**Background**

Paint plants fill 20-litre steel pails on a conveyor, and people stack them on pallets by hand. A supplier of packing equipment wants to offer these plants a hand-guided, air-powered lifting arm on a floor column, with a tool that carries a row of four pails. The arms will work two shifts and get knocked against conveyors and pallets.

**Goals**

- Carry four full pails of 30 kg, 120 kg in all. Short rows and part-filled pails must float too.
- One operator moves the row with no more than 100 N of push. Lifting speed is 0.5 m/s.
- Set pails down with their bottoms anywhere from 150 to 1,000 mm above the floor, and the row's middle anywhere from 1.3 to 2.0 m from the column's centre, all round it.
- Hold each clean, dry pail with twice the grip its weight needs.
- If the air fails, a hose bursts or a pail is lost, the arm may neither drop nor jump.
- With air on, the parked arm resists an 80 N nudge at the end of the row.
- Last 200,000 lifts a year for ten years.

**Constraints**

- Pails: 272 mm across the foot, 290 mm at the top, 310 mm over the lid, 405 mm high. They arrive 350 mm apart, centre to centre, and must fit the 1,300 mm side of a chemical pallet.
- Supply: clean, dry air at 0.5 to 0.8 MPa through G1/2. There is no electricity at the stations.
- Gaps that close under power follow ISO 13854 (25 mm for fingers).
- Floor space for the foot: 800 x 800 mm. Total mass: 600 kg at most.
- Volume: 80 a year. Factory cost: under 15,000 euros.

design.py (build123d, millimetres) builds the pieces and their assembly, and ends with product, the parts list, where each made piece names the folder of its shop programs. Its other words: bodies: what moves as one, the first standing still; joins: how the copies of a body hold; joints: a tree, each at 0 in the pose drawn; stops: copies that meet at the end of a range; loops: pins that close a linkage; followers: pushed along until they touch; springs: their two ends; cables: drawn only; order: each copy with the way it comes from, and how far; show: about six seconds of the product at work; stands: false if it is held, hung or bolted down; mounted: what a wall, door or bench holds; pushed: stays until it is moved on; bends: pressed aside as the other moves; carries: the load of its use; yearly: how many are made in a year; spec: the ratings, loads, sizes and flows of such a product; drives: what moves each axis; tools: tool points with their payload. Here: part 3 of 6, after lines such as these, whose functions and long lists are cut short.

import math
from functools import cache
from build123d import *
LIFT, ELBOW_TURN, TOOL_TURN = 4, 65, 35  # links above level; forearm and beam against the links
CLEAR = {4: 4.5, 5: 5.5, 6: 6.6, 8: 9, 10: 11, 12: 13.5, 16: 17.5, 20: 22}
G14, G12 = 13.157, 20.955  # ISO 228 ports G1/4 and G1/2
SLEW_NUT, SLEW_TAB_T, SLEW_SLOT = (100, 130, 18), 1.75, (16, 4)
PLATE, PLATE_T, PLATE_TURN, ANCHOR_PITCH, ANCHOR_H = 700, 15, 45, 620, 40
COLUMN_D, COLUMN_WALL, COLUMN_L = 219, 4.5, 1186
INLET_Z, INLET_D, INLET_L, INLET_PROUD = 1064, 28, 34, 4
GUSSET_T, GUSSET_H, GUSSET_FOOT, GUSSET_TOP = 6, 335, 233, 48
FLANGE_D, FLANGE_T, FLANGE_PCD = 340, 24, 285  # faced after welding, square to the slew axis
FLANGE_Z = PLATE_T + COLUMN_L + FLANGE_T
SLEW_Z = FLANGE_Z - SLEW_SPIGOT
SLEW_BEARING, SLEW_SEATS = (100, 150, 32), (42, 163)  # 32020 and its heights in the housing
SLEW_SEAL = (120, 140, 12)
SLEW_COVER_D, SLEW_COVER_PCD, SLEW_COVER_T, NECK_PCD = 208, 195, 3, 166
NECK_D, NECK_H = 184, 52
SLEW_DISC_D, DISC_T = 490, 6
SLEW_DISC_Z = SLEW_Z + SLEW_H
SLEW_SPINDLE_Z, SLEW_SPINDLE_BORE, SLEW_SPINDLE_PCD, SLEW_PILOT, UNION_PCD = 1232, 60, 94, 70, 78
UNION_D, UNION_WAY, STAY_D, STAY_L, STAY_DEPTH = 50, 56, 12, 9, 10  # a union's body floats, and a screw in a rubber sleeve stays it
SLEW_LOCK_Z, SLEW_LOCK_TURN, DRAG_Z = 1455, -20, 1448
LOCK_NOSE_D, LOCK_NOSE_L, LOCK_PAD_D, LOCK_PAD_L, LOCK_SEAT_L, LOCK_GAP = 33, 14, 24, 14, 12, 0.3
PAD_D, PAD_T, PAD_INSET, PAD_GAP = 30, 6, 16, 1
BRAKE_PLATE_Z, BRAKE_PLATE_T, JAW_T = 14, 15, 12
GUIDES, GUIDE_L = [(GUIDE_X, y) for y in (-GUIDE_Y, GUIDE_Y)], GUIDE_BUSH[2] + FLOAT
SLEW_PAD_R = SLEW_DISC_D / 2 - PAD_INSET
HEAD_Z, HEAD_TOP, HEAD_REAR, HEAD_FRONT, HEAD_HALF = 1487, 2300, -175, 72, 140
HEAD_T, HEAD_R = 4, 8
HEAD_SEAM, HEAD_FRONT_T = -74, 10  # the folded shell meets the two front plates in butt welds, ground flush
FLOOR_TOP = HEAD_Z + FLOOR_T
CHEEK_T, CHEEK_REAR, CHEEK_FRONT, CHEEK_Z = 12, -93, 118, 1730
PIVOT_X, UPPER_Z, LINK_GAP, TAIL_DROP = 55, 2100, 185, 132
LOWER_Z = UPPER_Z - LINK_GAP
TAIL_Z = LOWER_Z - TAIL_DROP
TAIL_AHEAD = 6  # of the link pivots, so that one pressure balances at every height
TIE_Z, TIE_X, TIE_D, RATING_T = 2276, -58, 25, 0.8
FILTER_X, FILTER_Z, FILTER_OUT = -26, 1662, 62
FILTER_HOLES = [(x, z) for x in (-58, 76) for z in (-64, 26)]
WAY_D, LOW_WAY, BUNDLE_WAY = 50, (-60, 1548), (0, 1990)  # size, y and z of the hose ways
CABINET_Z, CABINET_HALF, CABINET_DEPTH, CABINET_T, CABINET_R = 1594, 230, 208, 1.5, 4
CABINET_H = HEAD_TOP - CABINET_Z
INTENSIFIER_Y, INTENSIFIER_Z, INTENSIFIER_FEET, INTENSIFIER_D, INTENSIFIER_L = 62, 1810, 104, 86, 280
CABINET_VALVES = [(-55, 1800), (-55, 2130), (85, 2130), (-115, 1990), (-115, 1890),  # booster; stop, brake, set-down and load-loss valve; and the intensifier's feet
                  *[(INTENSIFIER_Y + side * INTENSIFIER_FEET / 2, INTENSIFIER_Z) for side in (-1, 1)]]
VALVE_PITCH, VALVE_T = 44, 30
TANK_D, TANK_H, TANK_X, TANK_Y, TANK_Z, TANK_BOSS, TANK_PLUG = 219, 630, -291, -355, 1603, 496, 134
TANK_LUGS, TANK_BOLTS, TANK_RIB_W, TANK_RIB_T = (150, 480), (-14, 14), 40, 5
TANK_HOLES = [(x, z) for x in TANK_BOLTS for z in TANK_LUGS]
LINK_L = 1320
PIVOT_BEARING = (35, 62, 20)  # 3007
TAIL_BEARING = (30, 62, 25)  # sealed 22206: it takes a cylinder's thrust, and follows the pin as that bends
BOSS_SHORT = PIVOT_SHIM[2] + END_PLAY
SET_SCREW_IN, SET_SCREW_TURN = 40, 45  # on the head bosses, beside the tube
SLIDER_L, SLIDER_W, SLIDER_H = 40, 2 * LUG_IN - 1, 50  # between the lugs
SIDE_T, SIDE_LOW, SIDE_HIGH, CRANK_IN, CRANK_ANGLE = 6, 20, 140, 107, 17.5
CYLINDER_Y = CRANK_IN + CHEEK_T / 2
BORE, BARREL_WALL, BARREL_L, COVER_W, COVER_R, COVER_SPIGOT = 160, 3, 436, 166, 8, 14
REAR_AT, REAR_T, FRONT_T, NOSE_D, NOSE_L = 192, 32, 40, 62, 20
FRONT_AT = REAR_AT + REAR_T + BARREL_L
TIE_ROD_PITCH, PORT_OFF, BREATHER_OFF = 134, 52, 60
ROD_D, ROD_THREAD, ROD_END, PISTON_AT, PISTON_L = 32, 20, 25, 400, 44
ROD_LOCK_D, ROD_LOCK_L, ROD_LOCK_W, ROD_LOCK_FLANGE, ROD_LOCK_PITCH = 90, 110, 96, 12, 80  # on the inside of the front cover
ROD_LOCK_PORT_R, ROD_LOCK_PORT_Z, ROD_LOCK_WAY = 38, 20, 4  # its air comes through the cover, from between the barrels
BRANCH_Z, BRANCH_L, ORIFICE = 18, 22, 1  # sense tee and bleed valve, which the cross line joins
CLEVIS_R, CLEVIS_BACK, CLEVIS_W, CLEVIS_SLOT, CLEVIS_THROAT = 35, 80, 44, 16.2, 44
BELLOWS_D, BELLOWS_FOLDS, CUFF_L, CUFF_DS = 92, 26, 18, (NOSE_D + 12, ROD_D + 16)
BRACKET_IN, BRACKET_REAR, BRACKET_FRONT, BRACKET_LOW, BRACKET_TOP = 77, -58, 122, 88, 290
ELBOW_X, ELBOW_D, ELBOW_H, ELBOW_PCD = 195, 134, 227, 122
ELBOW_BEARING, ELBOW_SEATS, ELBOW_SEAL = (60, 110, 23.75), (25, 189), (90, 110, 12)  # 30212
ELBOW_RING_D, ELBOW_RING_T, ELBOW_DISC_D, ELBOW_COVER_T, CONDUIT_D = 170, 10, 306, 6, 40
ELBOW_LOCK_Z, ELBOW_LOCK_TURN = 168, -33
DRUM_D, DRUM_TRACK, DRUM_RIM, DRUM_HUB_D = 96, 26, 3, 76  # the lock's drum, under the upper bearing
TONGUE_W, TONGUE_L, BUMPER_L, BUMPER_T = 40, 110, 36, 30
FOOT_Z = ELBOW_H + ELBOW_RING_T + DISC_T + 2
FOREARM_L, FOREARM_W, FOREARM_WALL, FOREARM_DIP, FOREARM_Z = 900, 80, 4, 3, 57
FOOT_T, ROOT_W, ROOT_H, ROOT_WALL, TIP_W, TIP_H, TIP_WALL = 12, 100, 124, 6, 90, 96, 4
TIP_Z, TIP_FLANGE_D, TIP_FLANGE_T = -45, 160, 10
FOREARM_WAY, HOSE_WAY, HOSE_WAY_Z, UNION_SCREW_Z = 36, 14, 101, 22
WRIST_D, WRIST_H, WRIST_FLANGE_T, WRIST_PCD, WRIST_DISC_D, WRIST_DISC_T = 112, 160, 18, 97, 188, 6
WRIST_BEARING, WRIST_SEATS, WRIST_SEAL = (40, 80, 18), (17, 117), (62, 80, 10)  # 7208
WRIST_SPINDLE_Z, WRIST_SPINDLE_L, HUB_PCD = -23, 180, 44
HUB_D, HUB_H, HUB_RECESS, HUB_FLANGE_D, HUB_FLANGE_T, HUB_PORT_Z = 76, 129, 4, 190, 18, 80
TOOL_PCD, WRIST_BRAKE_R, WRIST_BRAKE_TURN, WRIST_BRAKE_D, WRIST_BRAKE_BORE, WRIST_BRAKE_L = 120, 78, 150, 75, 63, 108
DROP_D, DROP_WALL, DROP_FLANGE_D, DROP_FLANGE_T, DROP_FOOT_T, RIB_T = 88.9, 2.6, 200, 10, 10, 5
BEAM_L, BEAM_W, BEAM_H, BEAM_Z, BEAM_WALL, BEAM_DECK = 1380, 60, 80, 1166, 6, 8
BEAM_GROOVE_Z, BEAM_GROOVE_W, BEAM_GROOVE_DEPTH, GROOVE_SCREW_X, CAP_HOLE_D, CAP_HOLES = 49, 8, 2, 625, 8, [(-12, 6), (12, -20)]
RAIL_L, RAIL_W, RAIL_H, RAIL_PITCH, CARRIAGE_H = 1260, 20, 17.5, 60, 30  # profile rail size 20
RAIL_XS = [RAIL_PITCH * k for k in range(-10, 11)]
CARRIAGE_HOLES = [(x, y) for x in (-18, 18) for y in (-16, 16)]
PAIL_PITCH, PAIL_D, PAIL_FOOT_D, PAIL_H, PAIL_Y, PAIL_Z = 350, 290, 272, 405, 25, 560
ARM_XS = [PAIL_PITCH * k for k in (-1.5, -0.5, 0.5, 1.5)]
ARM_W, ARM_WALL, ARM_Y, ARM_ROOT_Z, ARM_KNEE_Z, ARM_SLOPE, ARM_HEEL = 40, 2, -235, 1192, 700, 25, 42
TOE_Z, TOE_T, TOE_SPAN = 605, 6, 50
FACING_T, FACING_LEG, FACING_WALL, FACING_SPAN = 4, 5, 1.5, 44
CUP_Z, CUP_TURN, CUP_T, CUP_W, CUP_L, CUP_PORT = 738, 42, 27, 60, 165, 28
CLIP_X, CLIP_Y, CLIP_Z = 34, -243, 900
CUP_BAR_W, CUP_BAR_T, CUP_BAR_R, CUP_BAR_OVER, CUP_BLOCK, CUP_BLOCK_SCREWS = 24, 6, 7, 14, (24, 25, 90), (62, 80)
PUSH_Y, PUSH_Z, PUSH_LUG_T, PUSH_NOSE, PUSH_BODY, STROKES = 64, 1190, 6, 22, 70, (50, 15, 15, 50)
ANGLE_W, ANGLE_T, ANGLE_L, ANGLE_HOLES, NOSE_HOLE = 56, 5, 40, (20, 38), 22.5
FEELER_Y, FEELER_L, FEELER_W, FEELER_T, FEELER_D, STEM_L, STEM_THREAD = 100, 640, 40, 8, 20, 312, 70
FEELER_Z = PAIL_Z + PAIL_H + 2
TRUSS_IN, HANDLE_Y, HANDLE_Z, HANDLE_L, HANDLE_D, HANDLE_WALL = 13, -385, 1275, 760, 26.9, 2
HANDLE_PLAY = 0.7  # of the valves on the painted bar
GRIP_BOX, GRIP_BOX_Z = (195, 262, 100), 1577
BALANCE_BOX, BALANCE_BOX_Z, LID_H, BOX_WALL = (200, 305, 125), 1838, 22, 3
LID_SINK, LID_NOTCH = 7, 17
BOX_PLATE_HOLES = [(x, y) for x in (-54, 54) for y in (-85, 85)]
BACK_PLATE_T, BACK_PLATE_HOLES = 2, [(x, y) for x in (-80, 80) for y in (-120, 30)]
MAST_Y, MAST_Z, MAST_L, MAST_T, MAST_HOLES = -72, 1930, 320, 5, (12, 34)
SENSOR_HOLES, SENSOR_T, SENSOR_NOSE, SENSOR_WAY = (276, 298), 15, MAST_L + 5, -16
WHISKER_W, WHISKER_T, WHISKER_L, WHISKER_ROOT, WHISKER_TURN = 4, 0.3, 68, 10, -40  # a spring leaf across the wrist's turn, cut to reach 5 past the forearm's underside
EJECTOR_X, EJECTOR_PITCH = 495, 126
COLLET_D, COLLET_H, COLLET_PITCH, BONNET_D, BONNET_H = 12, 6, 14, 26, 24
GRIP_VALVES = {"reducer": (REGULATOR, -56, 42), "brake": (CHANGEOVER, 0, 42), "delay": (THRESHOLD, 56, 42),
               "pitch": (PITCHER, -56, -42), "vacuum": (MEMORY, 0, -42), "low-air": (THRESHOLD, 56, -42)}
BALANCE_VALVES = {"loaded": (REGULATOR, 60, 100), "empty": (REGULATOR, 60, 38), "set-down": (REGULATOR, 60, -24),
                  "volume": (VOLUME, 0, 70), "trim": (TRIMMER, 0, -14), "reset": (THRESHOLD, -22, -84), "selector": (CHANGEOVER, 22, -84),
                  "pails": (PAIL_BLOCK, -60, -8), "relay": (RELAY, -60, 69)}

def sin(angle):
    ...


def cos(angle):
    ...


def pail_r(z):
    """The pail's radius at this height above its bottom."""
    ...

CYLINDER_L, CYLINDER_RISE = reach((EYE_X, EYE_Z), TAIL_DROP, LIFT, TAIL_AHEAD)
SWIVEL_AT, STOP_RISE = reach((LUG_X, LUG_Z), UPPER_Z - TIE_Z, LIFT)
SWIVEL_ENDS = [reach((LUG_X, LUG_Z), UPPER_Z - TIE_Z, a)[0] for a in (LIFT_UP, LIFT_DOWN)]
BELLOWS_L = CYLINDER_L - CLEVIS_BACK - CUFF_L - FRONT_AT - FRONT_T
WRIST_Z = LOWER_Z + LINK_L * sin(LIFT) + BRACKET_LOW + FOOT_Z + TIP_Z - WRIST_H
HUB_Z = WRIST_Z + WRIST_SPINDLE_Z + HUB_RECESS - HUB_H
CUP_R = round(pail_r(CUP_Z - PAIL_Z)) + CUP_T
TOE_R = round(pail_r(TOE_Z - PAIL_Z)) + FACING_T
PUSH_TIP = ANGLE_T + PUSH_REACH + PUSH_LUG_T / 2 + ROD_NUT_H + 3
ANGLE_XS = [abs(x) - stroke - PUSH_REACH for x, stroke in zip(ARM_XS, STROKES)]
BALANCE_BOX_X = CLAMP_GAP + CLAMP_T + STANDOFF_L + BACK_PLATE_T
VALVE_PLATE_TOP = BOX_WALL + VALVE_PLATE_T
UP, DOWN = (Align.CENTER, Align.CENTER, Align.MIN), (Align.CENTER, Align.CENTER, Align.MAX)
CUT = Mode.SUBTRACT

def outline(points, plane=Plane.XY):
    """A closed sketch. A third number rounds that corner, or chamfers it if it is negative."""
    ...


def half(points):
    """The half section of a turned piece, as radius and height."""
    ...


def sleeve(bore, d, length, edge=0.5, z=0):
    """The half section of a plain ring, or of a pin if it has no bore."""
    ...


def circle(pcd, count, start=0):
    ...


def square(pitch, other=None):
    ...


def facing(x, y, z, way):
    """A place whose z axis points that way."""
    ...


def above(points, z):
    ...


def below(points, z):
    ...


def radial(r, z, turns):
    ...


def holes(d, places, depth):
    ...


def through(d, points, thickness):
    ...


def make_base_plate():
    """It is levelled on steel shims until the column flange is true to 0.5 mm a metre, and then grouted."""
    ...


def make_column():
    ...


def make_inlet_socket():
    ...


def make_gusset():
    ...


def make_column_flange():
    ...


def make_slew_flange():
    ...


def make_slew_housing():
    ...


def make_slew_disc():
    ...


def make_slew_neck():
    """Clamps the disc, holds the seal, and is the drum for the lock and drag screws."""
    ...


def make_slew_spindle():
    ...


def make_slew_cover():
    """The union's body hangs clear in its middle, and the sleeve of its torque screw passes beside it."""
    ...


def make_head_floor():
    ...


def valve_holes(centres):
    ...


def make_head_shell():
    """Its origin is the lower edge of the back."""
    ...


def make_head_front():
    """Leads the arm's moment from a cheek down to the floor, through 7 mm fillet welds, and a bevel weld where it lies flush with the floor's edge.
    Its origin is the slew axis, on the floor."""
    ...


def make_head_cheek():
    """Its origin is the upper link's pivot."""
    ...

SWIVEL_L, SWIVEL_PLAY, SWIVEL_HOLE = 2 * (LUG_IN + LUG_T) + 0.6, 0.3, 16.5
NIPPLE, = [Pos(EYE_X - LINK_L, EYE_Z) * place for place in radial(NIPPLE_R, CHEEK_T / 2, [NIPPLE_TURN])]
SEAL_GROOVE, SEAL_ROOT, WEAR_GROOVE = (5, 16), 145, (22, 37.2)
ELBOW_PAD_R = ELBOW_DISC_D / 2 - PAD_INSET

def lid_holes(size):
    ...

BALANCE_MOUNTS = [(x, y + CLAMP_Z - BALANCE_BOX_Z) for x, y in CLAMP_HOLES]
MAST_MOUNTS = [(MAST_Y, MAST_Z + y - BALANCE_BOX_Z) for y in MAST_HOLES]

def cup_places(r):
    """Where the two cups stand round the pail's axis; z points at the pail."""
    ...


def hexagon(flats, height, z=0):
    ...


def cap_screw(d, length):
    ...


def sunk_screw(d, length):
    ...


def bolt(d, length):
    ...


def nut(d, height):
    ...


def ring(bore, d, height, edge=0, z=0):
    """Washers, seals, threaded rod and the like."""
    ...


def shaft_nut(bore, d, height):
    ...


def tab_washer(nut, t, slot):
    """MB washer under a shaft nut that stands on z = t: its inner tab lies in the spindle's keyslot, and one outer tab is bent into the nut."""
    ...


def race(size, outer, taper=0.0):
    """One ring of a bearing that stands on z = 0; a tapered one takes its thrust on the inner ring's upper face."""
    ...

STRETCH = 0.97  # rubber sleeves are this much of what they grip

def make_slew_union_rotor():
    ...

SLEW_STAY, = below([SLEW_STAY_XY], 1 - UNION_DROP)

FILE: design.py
def make_slew_union_body():
    with BuildPart() as body:
        revolve(half([(11.05, -6.1), (UNION_D / 2, -6.1), (UNION_D / 2, -32, -2), (18, -32), (18, -70, -1), (6.5, -70), (6.5, -50.1), (11.05, -50.1),
                      (11.05, -24.05), (13.05, -24.05), (13.05, -11.95), (11.05, -11.95)]), Axis.Z)
        with Locations(SLEW_STAY):
            Cylinder(17, STAY_DEPTH + 1, align=DOWN)  # the lug
        holes(6, [SLEW_STAY], STAY_DEPTH + 1)
    return body.part


WRIST_TUBES, TAIL_END = [(8, 0, 3.4)] + [(4, x, y) for x, y in circle(10.8, 8, 22.5)[4:]], 26  # size and place of each tube in the spindle


def make_wrist_union_rotor():
    """M24 x 1.5. The tubes are pushed on its barbed tails on the bench, and fed down through the spindle as it is screwed in."""
    with BuildPart() as rotor:
        revolve(half([(0, -12), (12, -12, -1), (12, 0), (16, 0), (16, 8), (10, 8), (10, 42), (0, 42)]), Axis.Z)
        for d, x, y in WRIST_TUBES:
            with Locations((x, y)):
                Cylinder(0.35 * d, TAIL_END, align=DOWN)  # the barbs are left off
    return rotor.part


UNION_LUG, = radial(TIP_W / 2 - TIP_WALL - 4, WRIST_H - WRIST_SPINDLE_Z - WRIST_SPINDLE_L + TIP_FLANGE_T + UNION_SCREW_Z, [0])


def make_wrist_union_body():
    with BuildPart() as body:
        revolve(half([(10.05, 8.1), (22, 8.1), (22, 72, -2), (0, 72), (0, 42.1), (10.05, 42.1)]), Axis.Z)
        with Locations(UNION_LUG):
            Box(20, 20, 21, align=DOWN)
        holes(6, [UNION_LUG], STAY_DEPTH + 1)
    return body.part


@cache
def fitting(thread, flats, length, elbow=False, bore=None):
    """A push-in fitting, its thread under z = 0. An elbow's mouth points along x."""
    bore = bore or thread / 2
    with BuildPart() as body:
        revolve(half([(0, -8), (thread / 2, -8, -0.8), (thread / 2, 0), (0.42 * flats, 0), (0.42 * flats, length, -1), (0, length)]), Axis.Z)
        add(hexagon(flats, 7))
        if elbow:
            with Locations(*radial(0, length - 0.42 * flats - 1, [0])):
                Cylinder(0.38 * flats, 22, align=UP)
        holes(bore, below([(0, 0)], -8), length + (2 if elbow else 8))
        if elbow:
            holes(bore, radial(22, length - 0.42 * flats - 1, [0]), 22)
    return body.part


def make_blocking_valve():
    with BuildPart() as valve:
        revolve(half([(6, -12), (G12 / 2, -12, -1), (G12 / 2, 0), (19, 0), (19, 46, -2), (11, 46), (11, 66, -1), (6, 66)]), Axis.Z)
    return valve.part


def make_sense_tee():
    """Its branch takes the cross line, and its end the sense line. The orifice in its stem lets the arm sink only slowly if either fails."""
    with BuildPart() as tee:
        revolve(half([(0, -8), (G14 / 2, -8, -0.8), (G14 / 2, 0), (7, 0), (7, 28, -1), (0, 28)]), Axis.Z)
        add(hexagon(17, 7))
        with Locations(*radial(0, BRANCH_Z, [0])):
            Cylinder(6, BRANCH_L, align=UP)
        holes(3, radial(BRANCH_L, BRANCH_Z, [0]), BRANCH_L)
        holes(4, above([(0, 0)], 28), 28)
        holes(ORIFICE, below([(0, 0)], -8), 8)
    return tee.part


def make_bleed_valve():
    """Stem and branch are always open to each other, through an orifice. Its button vents both, and lets the arm down when the air is trapped."""
    with BuildPart() as valve:
        add(make_sense_tee())
        revolve(half([(0, 24), (4, 24), (4, 34, -1), (0, 34)]), Axis.Z)
    return valve.part


def make_rod_lock():
    """Air holds its wedges open. Without air, springs lay them on the rod, and an outward thrust draws them tight; the rod can still run in.
    Air frees them only when that thrust is gone. Its flange lies on z = 0, with an O-ring round its port. The wedges are left off"""
    with BuildPart() as lock:
        with BuildSketch():
            RectangleRounded(ROD_LOCK_W, ROD_LOCK_W, 8)
        extrude(amount=-ROD_LOCK_FLANGE)
        revolve(half([(0, 0), (0, -ROD_LOCK_L), (ROD_LOCK_D / 2, -ROD_LOCK_L, -2), (ROD_LOCK_D / 2, 0)]), Axis.Z)
        holes(ROD_D + 0.4, above([(0, 0)], 0), ROD_LOCK_L)
        chamfer(lock.edges().group_by(Axis.Z)[0].sort_by(SortBy.RADIUS)[0], 1)
        holes(CLEAR[6], above(square(ROD_LOCK_PITCH), 0), ROD_LOCK_FLANGE)
        for d, depth in ((11, 1.5), (ROD_LOCK_WAY, 30)):
            holes(d, above([(0, ROD_LOCK_PORT_R)], 0), depth)
    return lock.part


def make_grease_nipple():
    """DIN 71412 A, M6."""
    with BuildPart() as nipple:
        revolve(half([(1, -5.5), (3, -5.5, -0.5), (3, 0), (2.5, 0), (2.5, 6), (3.25, 7.5), (3.25, 9), (2, 10.5), (1, 10.5)]), Axis.Z)
        add(hexagon(7, 3))
        through(2, [(0, 0)], 3)
    return nipple.part


def make_nipple_cap():
    with BuildPart() as cap:
        revolve(half([(0, 11), (3.2, 11), (3.2, 4), (5, 4), (5, 18, 2), (0, 18)]), Axis.Z)
    return cap.part


def make_intensifier():
    """Two barrels on a valve block, which stands on two feet."""
    height = INTENSIFIER_D / 2 + 8
    with BuildPart() as unit:
        Box(INTENSIFIER_FEET + 20, 70, VALVE_T, align=UP)
        Box(INTENSIFIER_D, 70, height + INTENSIFIER_D / 2, align=UP)
        with Locations(facing(0, 0, height, (0, 1, 0))):
            Cylinder(INTENSIFIER_D / 2 - 1, INTENSIFIER_L)
        with Locations((0, 12, height)):
            Cylinder(16, INTENSIFIER_D, align=UP)
        through(CLEAR[5], square(INTENSIFIER_FEET, VALVE_PITCH), VALVE_T)
    return unit.part


def make_tank():
    r, dome = TANK_D / 2, 66
    with BuildPart() as tank:
        for wall, mode in ((0, Mode.ADD), (2.5, CUT)):
            with BuildSketch(Plane.XZ):
                with BuildLine():
                    low = EllipticalCenterArc((0, dome), r - wall, dome - wall, start_angle=270, arc_size=90)
                    high = EllipticalCenterArc((0, TANK_H - dome), r - wall, dome - wall, start_angle=0, arc_size=90)
                    Line(low @ 1, high @ 0)
                    Line(high @ 1, low @ 0)
                make_face()
            revolve(axis=Axis.Z, mode=mode)
            if not wall:
                ports = above([(0, 0)], TANK_H + 10) + below([(0, 0)], -10) + radial(r + 10, TANK_BOSS, [0]) + radial(r + 8, TANK_PLUG, [180])
                with Locations(*ports):
                    Cylinder(16, 18, align=DOWN)
                with Locations(*[(0, -TANK_Y - CABINET_HALF, z) for z in TANK_LUGS]):
                    Box(56, 24, 44, align=(Align.CENTER, Align.MAX, Align.CENTER))
                for z in (dome + 4, TANK_H - dome - 4):  # weld seams
                    revolve(half([(r - 1, z - 4), (r + 1.2, z - 2), (r + 1.2, z + 2), (r - 1, z + 4)]), Axis.Z)
        holes(G12, ports[:3], 20)
        holes(8, [facing(x, -TANK_Y - CABINET_HALF, z, (0, 1, 0)) for x, z in TANK_HOLES], 16)
    return tank.part


def port_stub():
    """The G1/2 thread of a valve, under z = 0."""
    return half([(0, -11), (G12 / 2, -11, -1), (G12 / 2, 0), (0, 0)])


LEVER_TIP = Pos(0, 0, 26) * Rot(0, 104, 0) * Pos(0, 0, 60)


def make_tank_valve():
    with BuildPart() as valve:
        revolve(port_stub(), Axis.Z)
        revolve(half([(0, 0), (15, 0), (15, 46), (10, 46), (10, 62), (13, 62), (13, 92), (10, 92), (10, 122, -2), (0, 122)]), Axis.Z)
        with Locations(*radial(0, 110, [0])):
            Cylinder(9, 26, align=UP)
        with Locations(LEVER_TIP):
            Cylinder(4, 60, align=DOWN)
    return valve.part


def make_valve_knob():
    with BuildPart() as knob:
        Sphere(14)
        Cylinder(4, 14, align=DOWN, mode=CUT)  # M8
    return knob.part


def make_drain_valve():
    with BuildPart() as valve:
        revolve(port_stub(), Axis.Z)
        add(hexagon(27, 14))
        revolve(half([(0, 14), (11, 14), (11, 36), (4, 36), (4, 54), (0, 54)]), Axis.Z)
        with Locations(*radial(0, 22, [0])):
            Cylinder(7, 44, align=UP)
    return valve.part


CHECK_Z, CHECK_L, CHECK_OUT = 21, 126, 24


def make_check_valve():
    """The body hangs along x from its elbow, whose blind stud plugs a spare port of the tank; the air leaves along y, toward the cabinet."""
    with BuildPart() as valve:
        revolve(port_stub(), Axis.Z)
        Cylinder(12, 33, align=UP)
        for turn, length in ((0, CHECK_L), (90, CHECK_OUT)):
            with Locations(*radial(0, CHECK_Z, [turn])):
                Cylinder(9, length, align=UP)
        with Locations(*radial(19, CHECK_Z, [0])):
            add(hexagon(34, 78))
    return valve.part


def make_filter_regulator():
    """With its wall bracket, whose back is y = 0; the origin lies level with the ports."""
    y = -FILTER_OUT
    with BuildPart() as unit:
        extrude(outline([(-68, -74, 6), (88, -74, 6), (88, 36, 6), (-68, 36, 6)], Plane.XZ), 3)
        extrude(outline([(-28, -30), (66, -30), (66, -80), (-28, -80)], Plane.XZ), 3, mode=CUT)
        with Locations((0, y, -12)):
            Box(76, 80, 100)
        fillet([e for e in unit.edges().filter_by(Axis.Z) if e.center().Y < -10], 14)
        with Locations((0, -2, 0)):
            Box(50, 22, 50, align=(Align.CENTER, Align.MAX, Align.CENTER))
        revolve(half([(0, -216), (5, -216), (5, -196), (11, -196), (11, -176), (30, -168, 10), (30, -82), (34, -82), (34, -62), (0, -62)]).moved(Pos(0, y, 0)), Axis((0, y, 0), (0, 0, 1)))
        revolve(half([(0, 38), (30, 38), (30, 50), (21, 56), (21, 64), (25, 64), (25, 142, -3), (0, 142)]).moved(Pos(0, y, 0)), Axis((0, y, 0), (0, 0, 1)))
        with Locations(facing(0, y, 0, (1, 0, 0))):
            Cylinder(19, 124)
        with Locations(facing(-56, y, 0, (0, -1, 0))):
            Box(24, 24, 30, align=UP)
        holes(G12, [facing(62, y, 0, (1, 0, 0))], 14)
        holes(G14, [facing(-68, y - 14, 0, (-1, 0, 0)), facing(-56, y - 30, 0, (0, -1, 0))], 8.5)
        holes(CLEAR[6], [facing(x, 0, z, (0, 1, 0)) for x, z in FILTER_HOLES], 3)
    return unit.part


def make_gauge():
    with BuildPart() as gauge:
        revolve(half([(0, -8), (G14 / 2, -8, -1), (G14 / 2, 0), (9, 0), (9, 10), (25, 10, -2), (25, 34, -1), (22, 34), (22, 32), (0, 32)]), Axis.Z)
    return gauge.part


BALL_AT, BALL_WAY, BALL_VENT = 38, 10, 4
BALL_STEM, = radial(0, BALL_AT, [180])


def make_ball_valve():
    """A notch in its neck stops the lever open and shut. Shut, a side hole in the ball vents the outlet through a hole in the back."""
    with BuildPart() as valve:
        revolve(port_stub(), Axis.Z)
        add(hexagon(27, 18))
        add(hexagon(27, 18, 58))
        revolve(half([(0, 18), (16, 18, -3), (16, 58, -3), (11, 58), (11, 100, -1), (0, 100)]), Axis.Z)
        with Locations(BALL_STEM):
            Cylinder(9, 29, align=UP)
            Cylinder(4.03, 29, align=UP, mode=CUT)
            Sphere(10.03, mode=CUT)
        with Locations((-25, 1.5, BALL_AT - 1.5)):
            Box(5, 12, 12, align=(Align.MAX, Align.MAX, Align.MIN), mode=CUT)
        holes(BALL_WAY, above([(0, 0)], 100), 111)
        holes(BALL_VENT, radial(16, BALL_AT, [90]), 16)
    return valve.part


def make_ball_valve_lever():
    with BuildPart() as lever:
        with Locations(BALL_STEM):
            Sphere(10)
            Cylinder(4, 30, align=UP)
        with Locations((-26, 0, BALL_AT)):
            Box(5, 3, 9, align=(Align.MAX, Align.CENTER, Align.MIN))
        extrude(outline([(-30, 28), (-30, 58), (-50, 84), (-50, 150), (-53, 150), (-53, 83), (-33, 57), (-33, 28)], Plane.XZ), 8, both=True)
        holes(BALL_WAY, above([(0, 0)], BALL_AT + 11), 22)
        holes(BALL_VENT, radial(11, BALL_AT, [-90]), 11)
    return lever.part


@cache
def air_valve(width, length, dome_d=0, dome_h=0):
    """A valve on two screws; regulators and the booster have a bonnet."""
    with BuildPart() as valve:
        Box(width, length, VALVE_T, align=UP)
        chamfer(valve.edges().filter_by(Axis.Z), 3)
        if dome_d:
            revolve(half([(0, VALVE_T), (dome_d / 2, VALVE_T), (dome_d / 2, VALVE_T + dome_h, -3), (0, VALVE_T + dome_h)]), Axis.Z)
        through(CLEAR[5], valve_holes([(0, 0)]), VALVE_T)
    return valve.part


def valve_ports(kind):
    width, names = kind[0], kind[2].split()
    rows = math.ceil(len(names) / 2)
    return {name: ((k % 2 - 0.5) * (width - COLLET_PITCH), (k // 2 - (rows - 1) / 2) * COLLET_PITCH) for k, name in enumerate(names)}


@cache
def pilot_valve(kind):
    """A small valve on its sub-base and two screws. All its push-in ports face the lid, where a hand reaches them."""
    width, length, _, *bonnet = kind
    with BuildPart() as valve:
        Box(width, length, VALVE_T, align=UP)
        with Locations(*above(valve_ports(kind).values(), VALVE_T)):
            Cylinder(COLLET_D / 2, COLLET_H, align=UP)
        if bonnet:
            revolve(half([(0, VALVE_T), (BONNET_D / 2, VALVE_T), (BONNET_D / 2, VALVE_T + BONNET_H, -3), (0, VALVE_T + BONNET_H)]), Axis.Z)
        through(CLEAR[4], valve_holes([(0, 0)]), VALVE_T)
    return valve.part


WIDE_WAY, NARROW_WAY, BOX_WAY_Z = 28, 18, 40
GRIP_WAYS = {"link": (60, 1, WIDE_WAY), "row": (-60, -1, WIDE_WAY), "wrist brake": (0, 1, NARROW_WAY),
             "right ejector": (-28, -1, NARROW_WAY), "left ejector": (0, -1, NARROW_WAY), "handlebar": (52, -1, NARROW_WAY)}
BALANCE_WAYS = {"wrist": (-63, 1, WIDE_WAY), "link": (-45, -1, WIDE_WAY), "handlebar": (0, -1, WIDE_WAY), "sensor": (SENSOR_WAY, 1, NARROW_WAY)}


def enclosure(size, mounts, ways):
    """A stock box with a plain floor, drilled as it is fitted. Its back is z = 0 and y points up. Ways are hose holes in the top (1) or bottom (-1)."""
    w, h, depth = size[0], size[1], size[2] - LID_H
    with BuildPart() as box:
        with BuildSketch():
            RectangleRounded(w, h, 8)
        extrude(amount=depth)
        with BuildSketch(Plane.XY.offset(BOX_WALL)):
            Rectangle(w - 2 * BOX_WALL, h - 2 * BOX_WALL)
            with Locations(*lid_holes(size)):
                RectangleRounded(20, 20, 6, mode=CUT)
            with Locations(*square(w - 12, h - 12)):
                Rectangle(12, 12, mode=CUT)
        extrude(amount=depth, mode=CUT)
        holes(4, above(lid_holes(size), depth), 14)
        for d, points in mounts:
            through(CLEAR[d], points, BOX_WALL)
        for x, end, d in ways.values():
            holes(d, [facing(x, end * h / 2, BOX_WAY_Z, (0, end, 0))], BOX_WALL)
    return box.part


@cache
def enclosure_lid(size, notched=False):
    """Its screws lie in counterbores, or in notches of its corners."""
    with BuildPart() as lid:
        with BuildSketch():
            RectangleRounded(size[0], size[1], 8)
        extrude(amount=LID_H)
        chamfer(lid.edges().group_by(Axis.Z)[-1], 3)
        with BuildSketch():
            Rectangle(size[0] - 2 * BOX_WALL, size[1] - 2 * BOX_WALL)
            with Locations(*square(size[0] - 20, size[1] - 20)):
                Rectangle(20, 20, mode=CUT)
        extrude(amount=LID_H - BOX_WALL - 1, mode=CUT)
        through(CLEAR[4], lid_holes(size), LID_H)
        if notched:
            with BuildSketch(Plane.XY.offset(LID_H)), Locations(*square(*size[:2])):
                RectangleRounded(2 * LID_NOTCH, 2 * LID_NOTCH, 8)
            extrude(amount=-LID_SINK, mode=CUT)
        else:
            holes(8, above(lid_holes(size), LID_H), LID_SINK)
    return lid.part


def make_grip_box():
    return enclosure(GRIP_BOX, [(5, BOX_PLATE_HOLES)], GRIP_WAYS)


def make_balance_box():
    return enclosure(BALANCE_BOX, [(8, BALANCE_MOUNTS), (5, MAST_MOUNTS + BACK_PLATE_HOLES)], BALANCE_WAYS)


WHISKER = facing(0, SENSOR_NOSE, SENSOR_T / 2, (0, 1, 0)) * Rot(0, 0, WHISKER_TURN)


def make_row_sensor():
    """Its whisker brushes under the forearm, from either side; the clamp behind the box sets at which turn of the wrist."""
    with BuildPart() as valve:
        with Locations((0, sum(SENSOR_HOLES) / 2)):
            Box(24, 44, SENSOR_T, align=UP)
        with Locations(WHISKER):
            Cylinder(4.5, 20, align=DOWN)
            Box(WHISKER_W, WHISKER_T, WHISKER_ROOT, align=DOWN, mode=CUT)
        through(CLEAR[5], [(0, y) for y in SENSOR_HOLES], SENSOR_T)
    return valve.part


def make_sensor_whisker():
    with BuildPart() as leaf:
        with Locations((0, 0, -WHISKER_ROOT)):
            Box(WHISKER_W, WHISKER_T, WHISKER_ROOT + WHISKER_L, align=UP)
    return leaf.part


@cache
def handle_valve(length, height, buttons, indicators=()):
    """Slides on the handlebar along x; a set screw holds it from below."""
    with BuildPart() as block:
        Box(length, 64, height)
        fillet(block.edges().filter_by(Axis.X), 6)
        with Locations(*[facing(x, -32, 8, (0, -1, 0)) for x in buttons]):
            Cylinder(11, 10, align=UP)
        for x in indicators:
            with Locations((x, 0, height / 2)):
                Cylinder(9, 5, align=UP)
        holes(HANDLE_D + HANDLE_PLAY, radial(length / 2, 0, [0]), length)
        holes(6, below([(0, 0)], -height / 2), height / 2)
    return block.part


@cache
def grip(bore, d, length):
    with BuildPart() as body:
        revolve(half([(0, -4), (d / 2, -4, 3), (d / 2, length, 2), (STRETCH * bore / 2, length), (STRETCH * bore / 2, 0), (0, 0)]), Axis.Z)
    return body.part


@cache
def tube_plug(width, wall):
    with BuildPart() as plug:  # its ribs, which grip the tube, are left off
        with BuildSketch():
            RectangleRounded(width, width, 2 * wall)
        extrude(amount=5)
        chamfer(plug.edges().group_by(Axis.Z)[-1], 2)
        with BuildSketch():
            RectangleRounded(width - 2 * wall, width - 2 * wall, wall)
            RectangleRounded(width - 2 * wall - 5, width - 2 * wall - 5, 2, mode=CUT)
        extrude(amount=-12)
    return plug.part


def make_beam_cap():
    with BuildPart() as cap:  # its ribs, which grip the beam, are left off
        with BuildSketch():
            RectangleRounded(BEAM_W, BEAM_H, 2)
        extrude(amount=4)
        chamfer(cap.edges().group_by(Axis.Z)[-1], 1)
        with BuildSketch():
            RectangleRounded(BEAM_W - 2 * BEAM_WALL, BEAM_H - 2 * BEAM_DECK, 2)
            RectangleRounded(BEAM_W - 2 * BEAM_WALL - 5, BEAM_H - 2 * BEAM_DECK - 5, 2, mode=CUT)
        extrude(amount=-12)
        through(CAP_HOLE_D, CAP_HOLES, 4)
    return cap.part


def make_hose_clip():
    """Its origin is the hose's axis, and its base lies toward -x."""
    with BuildPart() as clip:
        with Locations((ARM_W / 2 - CLIP_X, 0)):
            Box(3, 16, 20, align=(Align.MIN, Align.CENTER, Align.CENTER))
            Box(CLIP_X - ARM_W / 2, 6, 12, align=(Align.MIN, Align.CENTER, Align.CENTER))
        Cylinder(8, 12)
        Cylinder(5.5, 12, mode=CUT)
    return clip.part


@cache
def grommet(wall, d=WAY_D, rim=6):
    """For a hose way through this thickness of sheet, which stands on z = 0."""
    r, lip = d / 2, rim / 4  # the lip snaps through the hole
    with BuildPart() as body:
        revolve(half([(r - rim, -3, 1.5), (r + lip, -3, -lip), (r + lip, 0), (r, 0), (r, wall), (r + 4, wall), (r + 4, wall + 3, 1.5), (r - rim, wall + 3, 1.5)]), Axis.Z)
    return body.part

def make_bellows():
    step = (BELLOWS_L - NOSE_L - 2) / BELLOWS_FOLDS
    folds = [(BELLOWS_D / 2 - 11 * (k % 2 == 0), NOSE_L + k * step / 2) for k in range(1, 2 * BELLOWS_FOLDS)]
    inside = [(STRETCH * NOSE_D / 2, 0), (STRETCH * NOSE_D / 2, NOSE_L + 0.5), *[(r - 3, z) for r, z in folds], (ROD_D / 2 + 1, BELLOWS_L - 2), (ROD_D / 2 + 1, BELLOWS_L)]
    outside = [(CUFF_DS[0] / 2, 0), (CUFF_DS[0] / 2, NOSE_L), *folds, (30, BELLOWS_L - 2), (CUFF_DS[1] / 2, BELLOWS_L)]
    with BuildPart() as bellows:
        revolve(half(outside + inside[::-1]), Axis.Z)
        holes(4, radial(BELLOWS_D / 2, NOSE_L + step / 2, [0]), 8)  # it breathes through its underside
    return bellows.part


@cache
def band_clamp(d):
    with BuildPart() as clamp:
        revolve(sleeve(d - 0.6, d + 0.8, 9, 0), Axis.Z)
        with Locations((d / 2 + 0.2, 0, 0)):
            Box(7, 16, 9, align=(Align.MIN, Align.CENTER, Align.MIN))
    return clamp.part


def make_piston_seal():
    """A U-cup whose lips face the pressure; they are drawn free, 0.5 into barrel and groove."""
    root, bore = SEAL_ROOT / 2, BORE / 2
    with BuildPart() as seal:
        revolve(half([(root + 0.1, 10), (bore - 0.4, 10), (bore - 0.4, 5.5), (bore + 0.5, 1), (bore - 1.2, 0), (bore - 2.7, 5.5),
                      (root + 2.7, 5.5), (root + 1.2, 0), (root - 0.5, 1), (root + 0.1, 5.5)]), Axis.Z)
    return seal.part


def make_bumper():
    with BuildPart() as bumper:
        with BuildSketch():
            RectangleRounded(BUMPER_L, BUMPER_T, 1)
        extrude(amount=FOOT_T)
    return bumper.part


def make_conduit_bend():
    with BuildPart() as bend:
        with BuildLine(Plane.XZ):
            FilletPolyline((0, ELBOW_COVER_T), (0, -78), (-82, -78), radius=72)
        with BuildSketch(Plane.XY.offset(ELBOW_COVER_T)):
            Circle(CONDUIT_D / 2)
            Circle(CONDUIT_D / 2 - 2.5, mode=CUT)
        sweep()
        revolve(sleeve(CONDUIT_D - 1, CONDUIT_D + 10, 3, 0, -3), Axis.Z)
    return bend.part


WRIST_BRAKE_ROD = WRIST_Z - WRIST_DISC_T - PAD_GAP - PAD_T - HUB_Z - HUB_FLANGE_T


def make_wrist_brake_case():
    r, bore = WRIST_BRAKE_D / 2, WRIST_BRAKE_BORE / 2
    with BuildPart() as case:
        revolve(half([(0, -14), (5, -14, -0.6), (5, 0), (r, 0, -2), (r, WRIST_BRAKE_L, -2), (10.05, WRIST_BRAKE_L), (10.05, 80), (bore, 80), (bore, 60), (0, 60)]), Axis.Z)
    return case.part


def make_wrist_brake_rod():
    piston, shoe = WRIST_BRAKE_BORE / 2 - 0.05, WRIST_BRAKE_ROD - 6
    with BuildPart() as rod:
        revolve(half([(0, 60), (piston, 60), (piston, 72), (10, 72), (10, shoe), (PAD_D / 2, shoe), (PAD_D / 2, WRIST_BRAKE_ROD), (0, WRIST_BRAKE_ROD)]), Axis.Z)
    return rod.part


def rail_section(play=0.0):
    w = RAIL_W / 2 + play
    side = [(w, 0), (w, -6), (w - 3, -8), (w - 3, -11), (w, -13), (w, -RAIL_H - play)]
    return outline(side + [(-y, z) for y, z in side[::-1]], Plane.YZ)


def make_rail():
    with BuildPart() as rail:
        extrude(rail_section(), RAIL_L / 2, both=True)
        holes(6, below([(x, 0) for x in RAIL_XS], -RAIL_H), RAIL_H)
        holes(9.5, below([(x, 0) for x in RAIL_XS], -RAIL_H), RAIL_H - 9)
    return rail.part


def make_carriage():
    with BuildPart() as carriage:
        with Locations((0, 0, -CARRIAGE_H)):
            Box(77, 44, 25.4, align=UP)
        extrude(rail_section(0.04), 40, both=True, mode=CUT)
        holes(5, below(CARRIAGE_HOLES, -CARRIAGE_H), 8)
    return carriage.part


@cache
def push_case(stroke):
    """Round cylinder, 25 mm bore, with the nose of ISO 6432 and a short rear cap: its shoulder is z = 0, its M22 x 1.5 nose points up."""
    with BuildPart() as case:
        revolve(half([(5.03, PUSH_NOSE + ANGLE_T), (11, PUSH_NOSE + ANGLE_T, -1), (11, 0), (15, 0), (15, -stroke - PUSH_BODY, -2), (0, -stroke - PUSH_BODY),
                      (0, -stroke - 36), (12.5, -stroke - 36), (12.5, -20), (5.03, -20)]), Axis.Z)
    return case.part


@cache
def push_rod(stroke):
    tip = PUSH_TIP + stroke
    with BuildPart() as rod:  # M10 x 1.25 on its end
        revolve(half([(0, -36), (12.47, -36), (12.47, -20), (5, -20), (5, tip, -0.6), (0, tip)]), Axis.Z)
    return rod.part


def make_ejector():
    with BuildPart() as ejector:
        Box(EJECTOR_PITCH + 16, 30, 5, align=UP)
        with Locations(facing(0, 0, 20, (1, 0, 0))):
            Cylinder(17, 108)
        Box(26, 22, 52, align=UP)
        with Locations((0, 0, 50)):
            Box(84, 30, 26, align=UP)
        with Locations(facing(0, 0, 60, (1, 0, 0))):
            Cylinder(8, 108)
        with Locations((-20, 0, 76), (16, 0, 76)):
            Cylinder(7, 10, align=UP)
        through(CLEAR[5], [(-EJECTOR_PITCH / 2, 0), (EJECTOR_PITCH / 2, 0)], 5)
    return ejector.part


def make_suction_cup():
    """Its bosses stand on z = 0, and y points down the pail. It is drawn sucked down on its ribs; free, the fold holds the lip 10 further out."""
    height = CUP_Z - PAIL_Z
    with BuildPart() as cup:
        for z, thickness, inset in ((7, 7, 0), (14, 4, 10), (18, CUP_T - 12, 0)):  # back, fold and lip
            with BuildSketch(Plane.XY.offset(z)):
                SlotOverall(CUP_L - inset, CUP_W - inset, rotation=90)
            extrude(amount=thickness)
        chamfer(cup.edges().group_by(Axis.Z)[0], 3)
        with BuildSketch(Plane.XY.offset(21)):
            SlotOverall(CUP_L - 4, CUP_W - 4, rotation=90)
            with GridLocations(0, 18, 1, 7):
                Rectangle(CUP_W - 16, 6, mode=CUT)
        extrude(amount=CUP_T, mode=CUT)
        with Locations(facing(0, 0, CUP_R, (0, 1, 0))):
            Cone(pail_r(height + CUP_L), pail_r(height - CUP_L), 2 * CUP_L, mode=CUT)
        with Locations((0, 0), (0, CUP_PORT)):
            Cylinder(10, 7, align=UP)
        holes(8, below([(0, 0)], 0), 13)
        holes(G14, below([(0, CUP_PORT)], 0), 9)
        through(5, [(0, CUP_PORT)], 21)
    return cup.part


def make_toe_facing():
    """A rubber edge channel; its origin is the pail's axis."""
    low, high, back = -FACING_WALL, TOE_T + FACING_WALL, TOE_R + FACING_LEG
    face = [(pail_r(TOE_Z - PAIL_Z + z), z) for z in (high, low)]
    section = half([*face, (back, low), (back, 0), (TOE_R, 0), (TOE_R, TOE_T), (back, TOE_T), (back, high)])
    with BuildPart() as strip:
        revolve(section.rotate(Axis.Z, -90 - FACING_SPAN), Axis.Z, 2 * FACING_SPAN)
    return strip.part


def make_pail():
    r, top, ear = PAIL_D / 2, PAIL_H, PAIL_H - 60
    wall = lambda z, out=0: (pail_r(z) + out, z)
    bead = [wall(top - 97), wall(top - 92, 4), wall(top - 88, 4), wall(top - 83)]
    with BuildPart() as pail:
        revolve(half([(0, 8), (pail_r(0) - 5, 8), wall(0, -5), (*wall(0), 2), *bead, wall(top - 24), (r + 10, top - 20), (r + 10, top, 3),
                      (r - 2, top), (r - 4, top - 12), (0, top - 12)]), Axis.Z)
        revolve(half([(0, 9), wall(9, -1), wall(top - 13, -1), (0, top - 13)]), Axis.Z, mode=CUT)
        with Locations(*radial(r + 7, top - 16, range(10, 360, 20))):  # the gaps between the lid's lugs
            Box(16, 10, 4, align=UP, mode=CUT)
        with Locations(*radial(pail_r(ear) - 0.4, ear, [0, 180])):
            Cylinder(12, 11, align=UP)
        with BuildLine() as bail:
            Spline(*[((r + 6) * cos(a), -(r + 6) * sin(a), ear - 125 * sin(a)) for a in range(0, 181, 15)])
        with BuildSketch(Plane(bail.line @ 0, z_dir=bail.line % 0)):
            Circle(1.8)
        sweep()
        with Locations(facing(0, -r - 4, ear - 123, (1, 0, 0))):
            Cylinder(7, 80)  # the bail's grip
    return pail.part


# ================================================================ where things stand
GROUND = Location()
UPPER = Pos(PIVOT_X, 0, UPPER_Z) * Rot(0, -LIFT, 0)
LOWER = Pos(PIVOT_X, 0, LOWER_Z) * Rot(0, -LIFT, 0)
TAIL = Pos(PIVOT_X + TAIL_AHEAD, 0, TAIL_Z) * Rot(0, -CYLINDER_RISE, 0)
STOP = Pos(PIVOT_X, 0, TIE_Z) * Rot(0, -STOP_RISE, 0)
BRACKET = Pos(PIVOT_X + LINK_L * cos(LIFT), 0, LOWER_Z + LINK_L * sin(LIFT))
ELBOW = BRACKET * Pos(ELBOW_X, 0, BRACKET_LOW)
FOREARM = ELBOW * Pos(0, 0, FOOT_Z) * Rot(0, 0, ELBOW_TURN)
TIP = FOREARM * Pos(FOREARM_L, 0, TIP_Z)
WRIST = TIP * Pos(0, 0, -WRIST_H)
TOOL = Pos(WRIST.position.X, WRIST.position.Y, 0) * Rot(0, 0, TOOL_TURN)
ARMS = [TOOL * Pos(x, 0, 0) for x in ARM_XS]
BRAKES = [Pos(-SLEW_PAD_R, 0, SLEW_DISC_Z + DISC_T) * Rot(0, 0, 180), FOREARM * Pos(-ELBOW_PAD_R, 0, -2) * Rot(0, 0, 180)]
LOCK_AXES = [Rot(0, 0, SLEW_LOCK_TURN) * Pos(0, 0, SLEW_LOCK_Z), ELBOW * Rot(0, 0, ELBOW_LOCK_TURN) * Pos(0, 0, ELBOW_LOCK_Z)]
LOCKS = [axis * Pos(drum / 2 + LOCK_GAP + LOCK_PAD_L, 0, 0) for axis, drum in zip(LOCK_AXES, (NECK_D, DRUM_D))]
WRIST_BRAKE = TOOL * Rot(0, 0, WRIST_BRAKE_TURN) * Pos(WRIST_BRAKE_R, 0, HUB_Z + HUB_FLANGE_T)
TANK = Pos(TANK_X, TANK_Y, TANK_Z)
FILTER = Pos(FILTER_X, -HEAD_HALF, FILTER_Z)
FLIP, ALONG, ACROSS = Rot(180, 0, 0), Rot(0, 90, 0), Rot(90, 0, 0)
SHUT_OFF = FILTER * Pos(62, -FILTER_OUT, 0) * ALONG
FORWARD = Location(Plane.YZ)  # a plate that faces +x, its y up
BACKWARD = Rot(0, 0, 180) * FORWARD
GRIP_BACK = TOOL * Pos(-DROP_D / 2 - RIB_T, 0, GRIP_BOX_Z) * BACKWARD
BALANCE_BACK = TOOL * Pos(BALANCE_BOX_X, 0, BALANCE_BOX_Z) * FORWARD
MAST = TOOL * Pos(BALANCE_BOX_X - BACK_PLATE_T, MAST_Y, MAST_Z) * BACKWARD
CABINET_WALL = Pos(HEAD_REAR - CABINET_T, 0, 0) * Rot(0, 0, 180) * FORWARD
DOOR = Pos(HEAD_REAR - CABINET_DEPTH, 0, CABINET_Z + CABINET_H / 2) * BACKWARD
SIDES = (-1, 1)


def plates(frame, inside, thickness):
    """A near and a far plate, upright, with inside between each and the middle."""
    return [frame * Pos(0, y, 0) * ACROSS for y in (-inside, inside + thickness)]


def outward(frame, y):
    """A near and a far place, each facing away from the middle."""
    return [frame * Pos(0, side * y, 0) * Rot(-90 * side, 0, 0) for side in SIDES]


def crosswise(frame, length):
    return frame * Pos(0, length / 2, 0) * ACROSS


def cylinders(at):
    return [TAIL * Pos(at, side * CYLINDER_Y, 0) * ALONG for side in SIDES]


def fins(frame, r, turns, thickness):
    return [frame * Rot(0, 0, a) * Pos(r, thickness / 2, 0) * ACROSS for a in turns]


def bearing_pair(frame, seats, width):
    """The lower bearing upside down and the upper one upright, so that they spread their thrust."""
    return [frame * Pos(0, 0, seats[0] + width) * FLIP, frame * Pos(0, 0, seats[1])]


def copies(piece, *places):
    """The piece at each place, or at each place of the second list within each of the first."""
    found = [GROUND]
    for step in places:
        found = [a * b for a in found for b in (step if isinstance(step, list) else [step])]
    return [place * piece for place in found]


PIVOTS = [(Pos(UPPER.position), HEAD_HALF), (Pos(LOWER.position), HEAD_HALF), (BRACKET * Pos(0, 0, LINK_GAP), BRACKET_IN),
          (LOWER * Pos(LINK_L, 0, 0) * Rot(0, CRANK_ANGLE, 0), CRANK_IN), (Pos(TAIL.position), HEAD_HALF)]
SEATS = [seat for frame, inside in PIVOTS for seat in outward(frame, inside)]
LINK_SEATS, TAIL_SEATS = SEATS[:8], [seat * Pos(0, 0, PIVOT_BEARING[2] - TAIL_BEARING[2]) for seat in SEATS[8:]]
BOSSES = [UPPER, LOWER, UPPER * Pos(LINK_L, 0, 0), BRACKET * Rot(0, 180, 0)]
SET_SCREWS = [frame * Pos(0, SET_SCREW_IN + BOSS_SHORT - HEAD_HALF, 0) * Rot(0, 90 - SET_SCREW_TURN, 0) for frame in BOSSES[:2]] + BOSSES[2:]
EYES = [TAIL * Pos(CYLINDER_L, side * CYLINDER_Y, 0) for side in SIDES]
SWIVEL = STOP * Pos(SWIVEL_AT, 0, 0)
GUIDE_SEATS = ([BRAKES[0] * place for place in above(GUIDES, BRAKE_PLATE_Z)]  # the slew's sleeves hang from the post, the elbow's stand on the foot
               + [BRAKES[1] * place for place in below(GUIDES, BRAKE_PLATE_Z + GUIDE_L)])
NUT_SEATS = [Pos(0, 0, SLEW_Z + SLEW_SEATS[0]) * FLIP, ELBOW * Rot(0, 0, ELBOW_TURN) * Pos(0, 0, ELBOW_SEATS[0]) * FLIP, TOOL * Pos(0, 0, WRIST_Z + WRIST_SEATS[1] + WRIST_BEARING[2])]
UNION_Z = WRIST_SPINDLE_Z + WRIST_SPINDLE_L
STAYS = [Pos(0, 0, SLEW_SPINDLE_Z) * SLEW_STAY, WRIST * Pos(0, 0, UNION_Z) * UNION_LUG]
NIPPLES = [crank * NIPPLE for crank in plates(LOWER * Pos(LINK_L, 0, 0), CRANK_IN, CHEEK_T)]
STOP_FACES = [SWIVEL_ENDS[0] - SLIDER_L / 2, SWIVEL_ENDS[1] + SLIDER_L / 2]
WASHERS = [place for x in (TIE_X, PIVOT_X) for place in outward(Pos(x, 0, TIE_Z), HEAD_HALF + CHEEK_T)]
WASHERS += outward(TAIL, HEAD_HALF + PIVOT_BEARING[2]) + outward(SWIVEL, SWIVEL_L / 2) + [place for eye in EYES for place in outward(eye, CLEVIS_W / 2)]
OUTWARD = [Rot(0, math.copysign(90, x), 0) for x in ARM_XS]
PUSHERS = [TOOL * Pos(math.copysign(x - ANGLE_T, arm), PUSH_Y, PUSH_Z) * way for x, arm, way in zip(ANGLE_XS, ARM_XS, OUTWARD)]
LUGS = [arm * Pos(0, PUSH_Y, PUSH_Z) for arm in ARMS]
PAILS = [arm * Pos(0, PAIL_Y, 0) for arm in ARMS]
CUP_BLOCKS = [arm * Pos(0, ARM_Y + (ARM_W + CUP_BLOCK[1]) / 2, CUP_Z - CUP_BAR_W / 2 - 4) for arm in ARMS]
CUP_PORTS = [place * Pos(0, CUP_PORT, 0) * Rot(0, 0, turn) * FLIP for place, turn in zip(cup_places(CUP_R), (0, 180))]  # the mouths face each other
FEELER = TOOL * Pos(0, FEELER_Y, FEELER_Z)
HANDLE_ENDS = [TOOL * Pos(0, HANDLE_Y, HANDLE_Z) * Pos(side * x, 0, 0) for x in (115, 225) for side in SIDES]
CABINET_SEATS = [CABINET_WALL * Pos(-y, z, 0) for y, z in CABINET_VALVES]
VALVE_SEATS = {name: back * Pos(x, y, VALVE_PLATE_TOP) for back, valves in ((GRIP_BACK, GRIP_VALVES), (BALANCE_BACK, BALANCE_VALVES)) for name, (_, x, y) in valves.items()}
FRONT_COVERS = [cover * Rot(0, 0, turn) for cover, turn in zip(cylinders(FRONT_AT), (0, 180))]  # the rod locks' ports face each other
CROSS_PORTS = [cover * Pos(-PORT_OFF, 0, 0) * FLIP * Rot(0, 0, 90 * side) for cover, side in zip(cylinders(REAR_AT), SIDES)]  # and so do the branches of the cross line
INLET, = radial(COLUMN_D / 2 + INLET_PROUD, INLET_Z, [180])
BUFFERS = [STOP * Pos(STOP_FACES[0], 0, 0) * Rot(0, -90, 0), STOP * Pos(STOP_FACES[1], 0, 0) * ALONG]
INSIDE_BACK = lambda points: [facing(HEAD_REAR + HEAD_T, y, z, (1, 0, 0)) for y, z in points]
INSIDE_NEAR = lambda points: [facing(x, HEAD_T - HEAD_HALF, z, (0, 1, 0)) for x, z in points]
ON_CABINET = lambda *points: [Pos(x, -CABINET_HALF, z) * ACROSS for x, z in points]
BOX_WAYS = lambda size: [back * facing(x, end * (box[1] / 2 - BOX_WALL), BOX_WAY_Z, (0, end, 0))
                         for back, box, ways in ((GRIP_BACK, GRIP_BOX, GRIP_WAYS), (BALANCE_BACK, BALANCE_BOX, BALANCE_WAYS)) for x, end, d in ways.values() if d == size]
CHECK = TANK * radial(TANK_D / 2 + 10, TANK_BOSS, [0])[0]
TANK_TOP, TANK_BOTTOM = TANK * Pos(0, 0, TANK_H + 10), TANK * Pos(0, 0, -10) * FLIP


def arm_tube(y, z, heading):
    """A tube of the arm from y, z; heading turns it from straight down toward the pail."""
    return Location(Plane((0, y, z), x_dir=(0, -cos(heading), -sin(heading)), z_dir=(0, sin(heading), -cos(heading))))


if __name__ == "__main__":
    assembly = Compound(children=[
        Rot(0, 0, PLATE_TURN) * make_base_plate(),  # Base plate-1
        Pos(0, 0, PLATE_T) * make_column(),  # Column-1
        *copies(make_gusset(), fins(Pos(0, 0, PLATE_T), COLUMN_D / 2, (0, 90, 180, 270), GUSSET_T)),  # Gusset
        Pos(0, 0, FLANGE_Z - FLANGE_T) * make_column_flange(),  # Column flange-1
        *copies(ring(21, 37, 3), Rot(0, 0, PLATE_TURN), above(square(ANCHOR_PITCH), PLATE_T)),  # Anchor washer
        *copies(ring(0, 20, ANCHOR_H, 0.6, -ANCHOR_H), Rot(0, 0, PLATE_TURN), above(square(ANCHOR_PITCH), ANCHOR_H)),  # Anchor stud
        *copies(nut(20, 18), Rot(0, 0, PLATE_TURN), above(square(ANCHOR_PITCH), PLATE_T + 3)),  # Anchor nut
        INLET * FLIP * make_inlet_socket(),  # Inlet socket-1
        *copies(fitting(G12, 24, 24), [INLET, INLET * Pos(0, 0, -INLET_L) * FLIP]),  # Inlet fitting
        Pos(0, 0, SLEW_Z) * make_slew_housing(),  # Slew housing-1
        Pos(0, 0, FLANGE_Z) * make_slew_flange(),  # Slew flange-1
        *copies(bolt(16, 70), above(circle(FLANGE_PCD, 6, PLATE_TURN), FLANGE_Z + FLANGE_T)),  # Flange bolt
        *copies(nut(16, 14.8), below(circle(FLANGE_PCD, 6, PLATE_TURN), FLANGE_Z - FLANGE_T)),  # Flange nut
        *copies(race(SLEW_BEARING, True, 0.06), bearing_pair(Pos(0, 0, SLEW_Z), SLEW_SEATS, SLEW_BEARING[2])),  # Slew bearing cup
        *copies(race(SLEW_BEARING, False, 0.06), bearing_pair(Pos(0, 0, SLEW_Z), SLEW_SEATS, SLEW_BEARING[2])),  # Slew bearing cone
        Pos(0, 0, SLEW_SPINDLE_Z) * make_slew_spindle(),  # Slew spindle-1
        NUT_SEATS[0] * tab_washer(SLEW_NUT, SLEW_TAB_T, SLEW_SLOT),  # Slew tab washer-1
        NUT_SEATS[0] * Pos(0, 0, SLEW_TAB_T) * shaft_nut(*SLEW_NUT),  # Slew nut-1
        Pos(0, 0, SLEW_DISC_Z) * make_slew_disc(),  # Slew disc-1
        Pos(0, 0, SLEW_DISC_Z + DISC_T) * make_slew_neck(),  # Slew neck-1
        *copies(cap_screw(8, 70), above(circle(NECK_PCD, 6), SLEW_DISC_Z + DISC_T + NECK_H)),  # Neck screw
        Pos(0, 0, SLEW_DISC_Z + DISC_T + NECK_H) * FLIP * ring(*SLEW_SEAL, 0.5),  # Slew seal-1
        Pos(0, 0, SLEW_SPINDLE_Z) * make_slew_union_rotor(),  # Slew union rotor-1
        Pos(0, 0, SLEW_SPINDLE_Z) * make_slew_union_body(),  # Slew union body-1
        *copies(sunk_screw(6, 16), below(circle(UNION_PCD, 4), SLEW_SPINDLE_Z - 6)),  # Union screw
        Pos(0, 0, SLEW_Z - SLEW_COVER_T) * make_slew_cover(),  # Slew cover-1
        *copies(cap_screw(6, 12), below(circle(SLEW_COVER_PCD, 4, 45), SLEW_Z - SLEW_COVER_T)),  # Slew cover screw
        *copies(cap_screw(6, 20), STAYS, Pos(0, 0, 20 - STAY_DEPTH)),  # Torque screw
        *copies(ring(STRETCH * 6, STAY_D, STAY_L, 0.5), STAYS, Pos(0, 0, 0.5)),  # Torque sleeve
        Pos(0, 0, HEAD_Z) * make_head_floor(),  # Head floor-1
        Pos(HEAD_REAR, 0, FLOOR_TOP) * make_head_shell(),  # Head shell-1
        *copies(make_head_front(), plates(Pos(0, 0, FLOOR_TOP), HEAD_HALF - HEAD_FRONT_T, HEAD_FRONT_T)),  # Head front
        *copies(make_head_cheek(), plates(Pos(PIVOT_X, 0, UPPER_Z), HEAD_HALF, CHEEK_T)),  # Head cheek
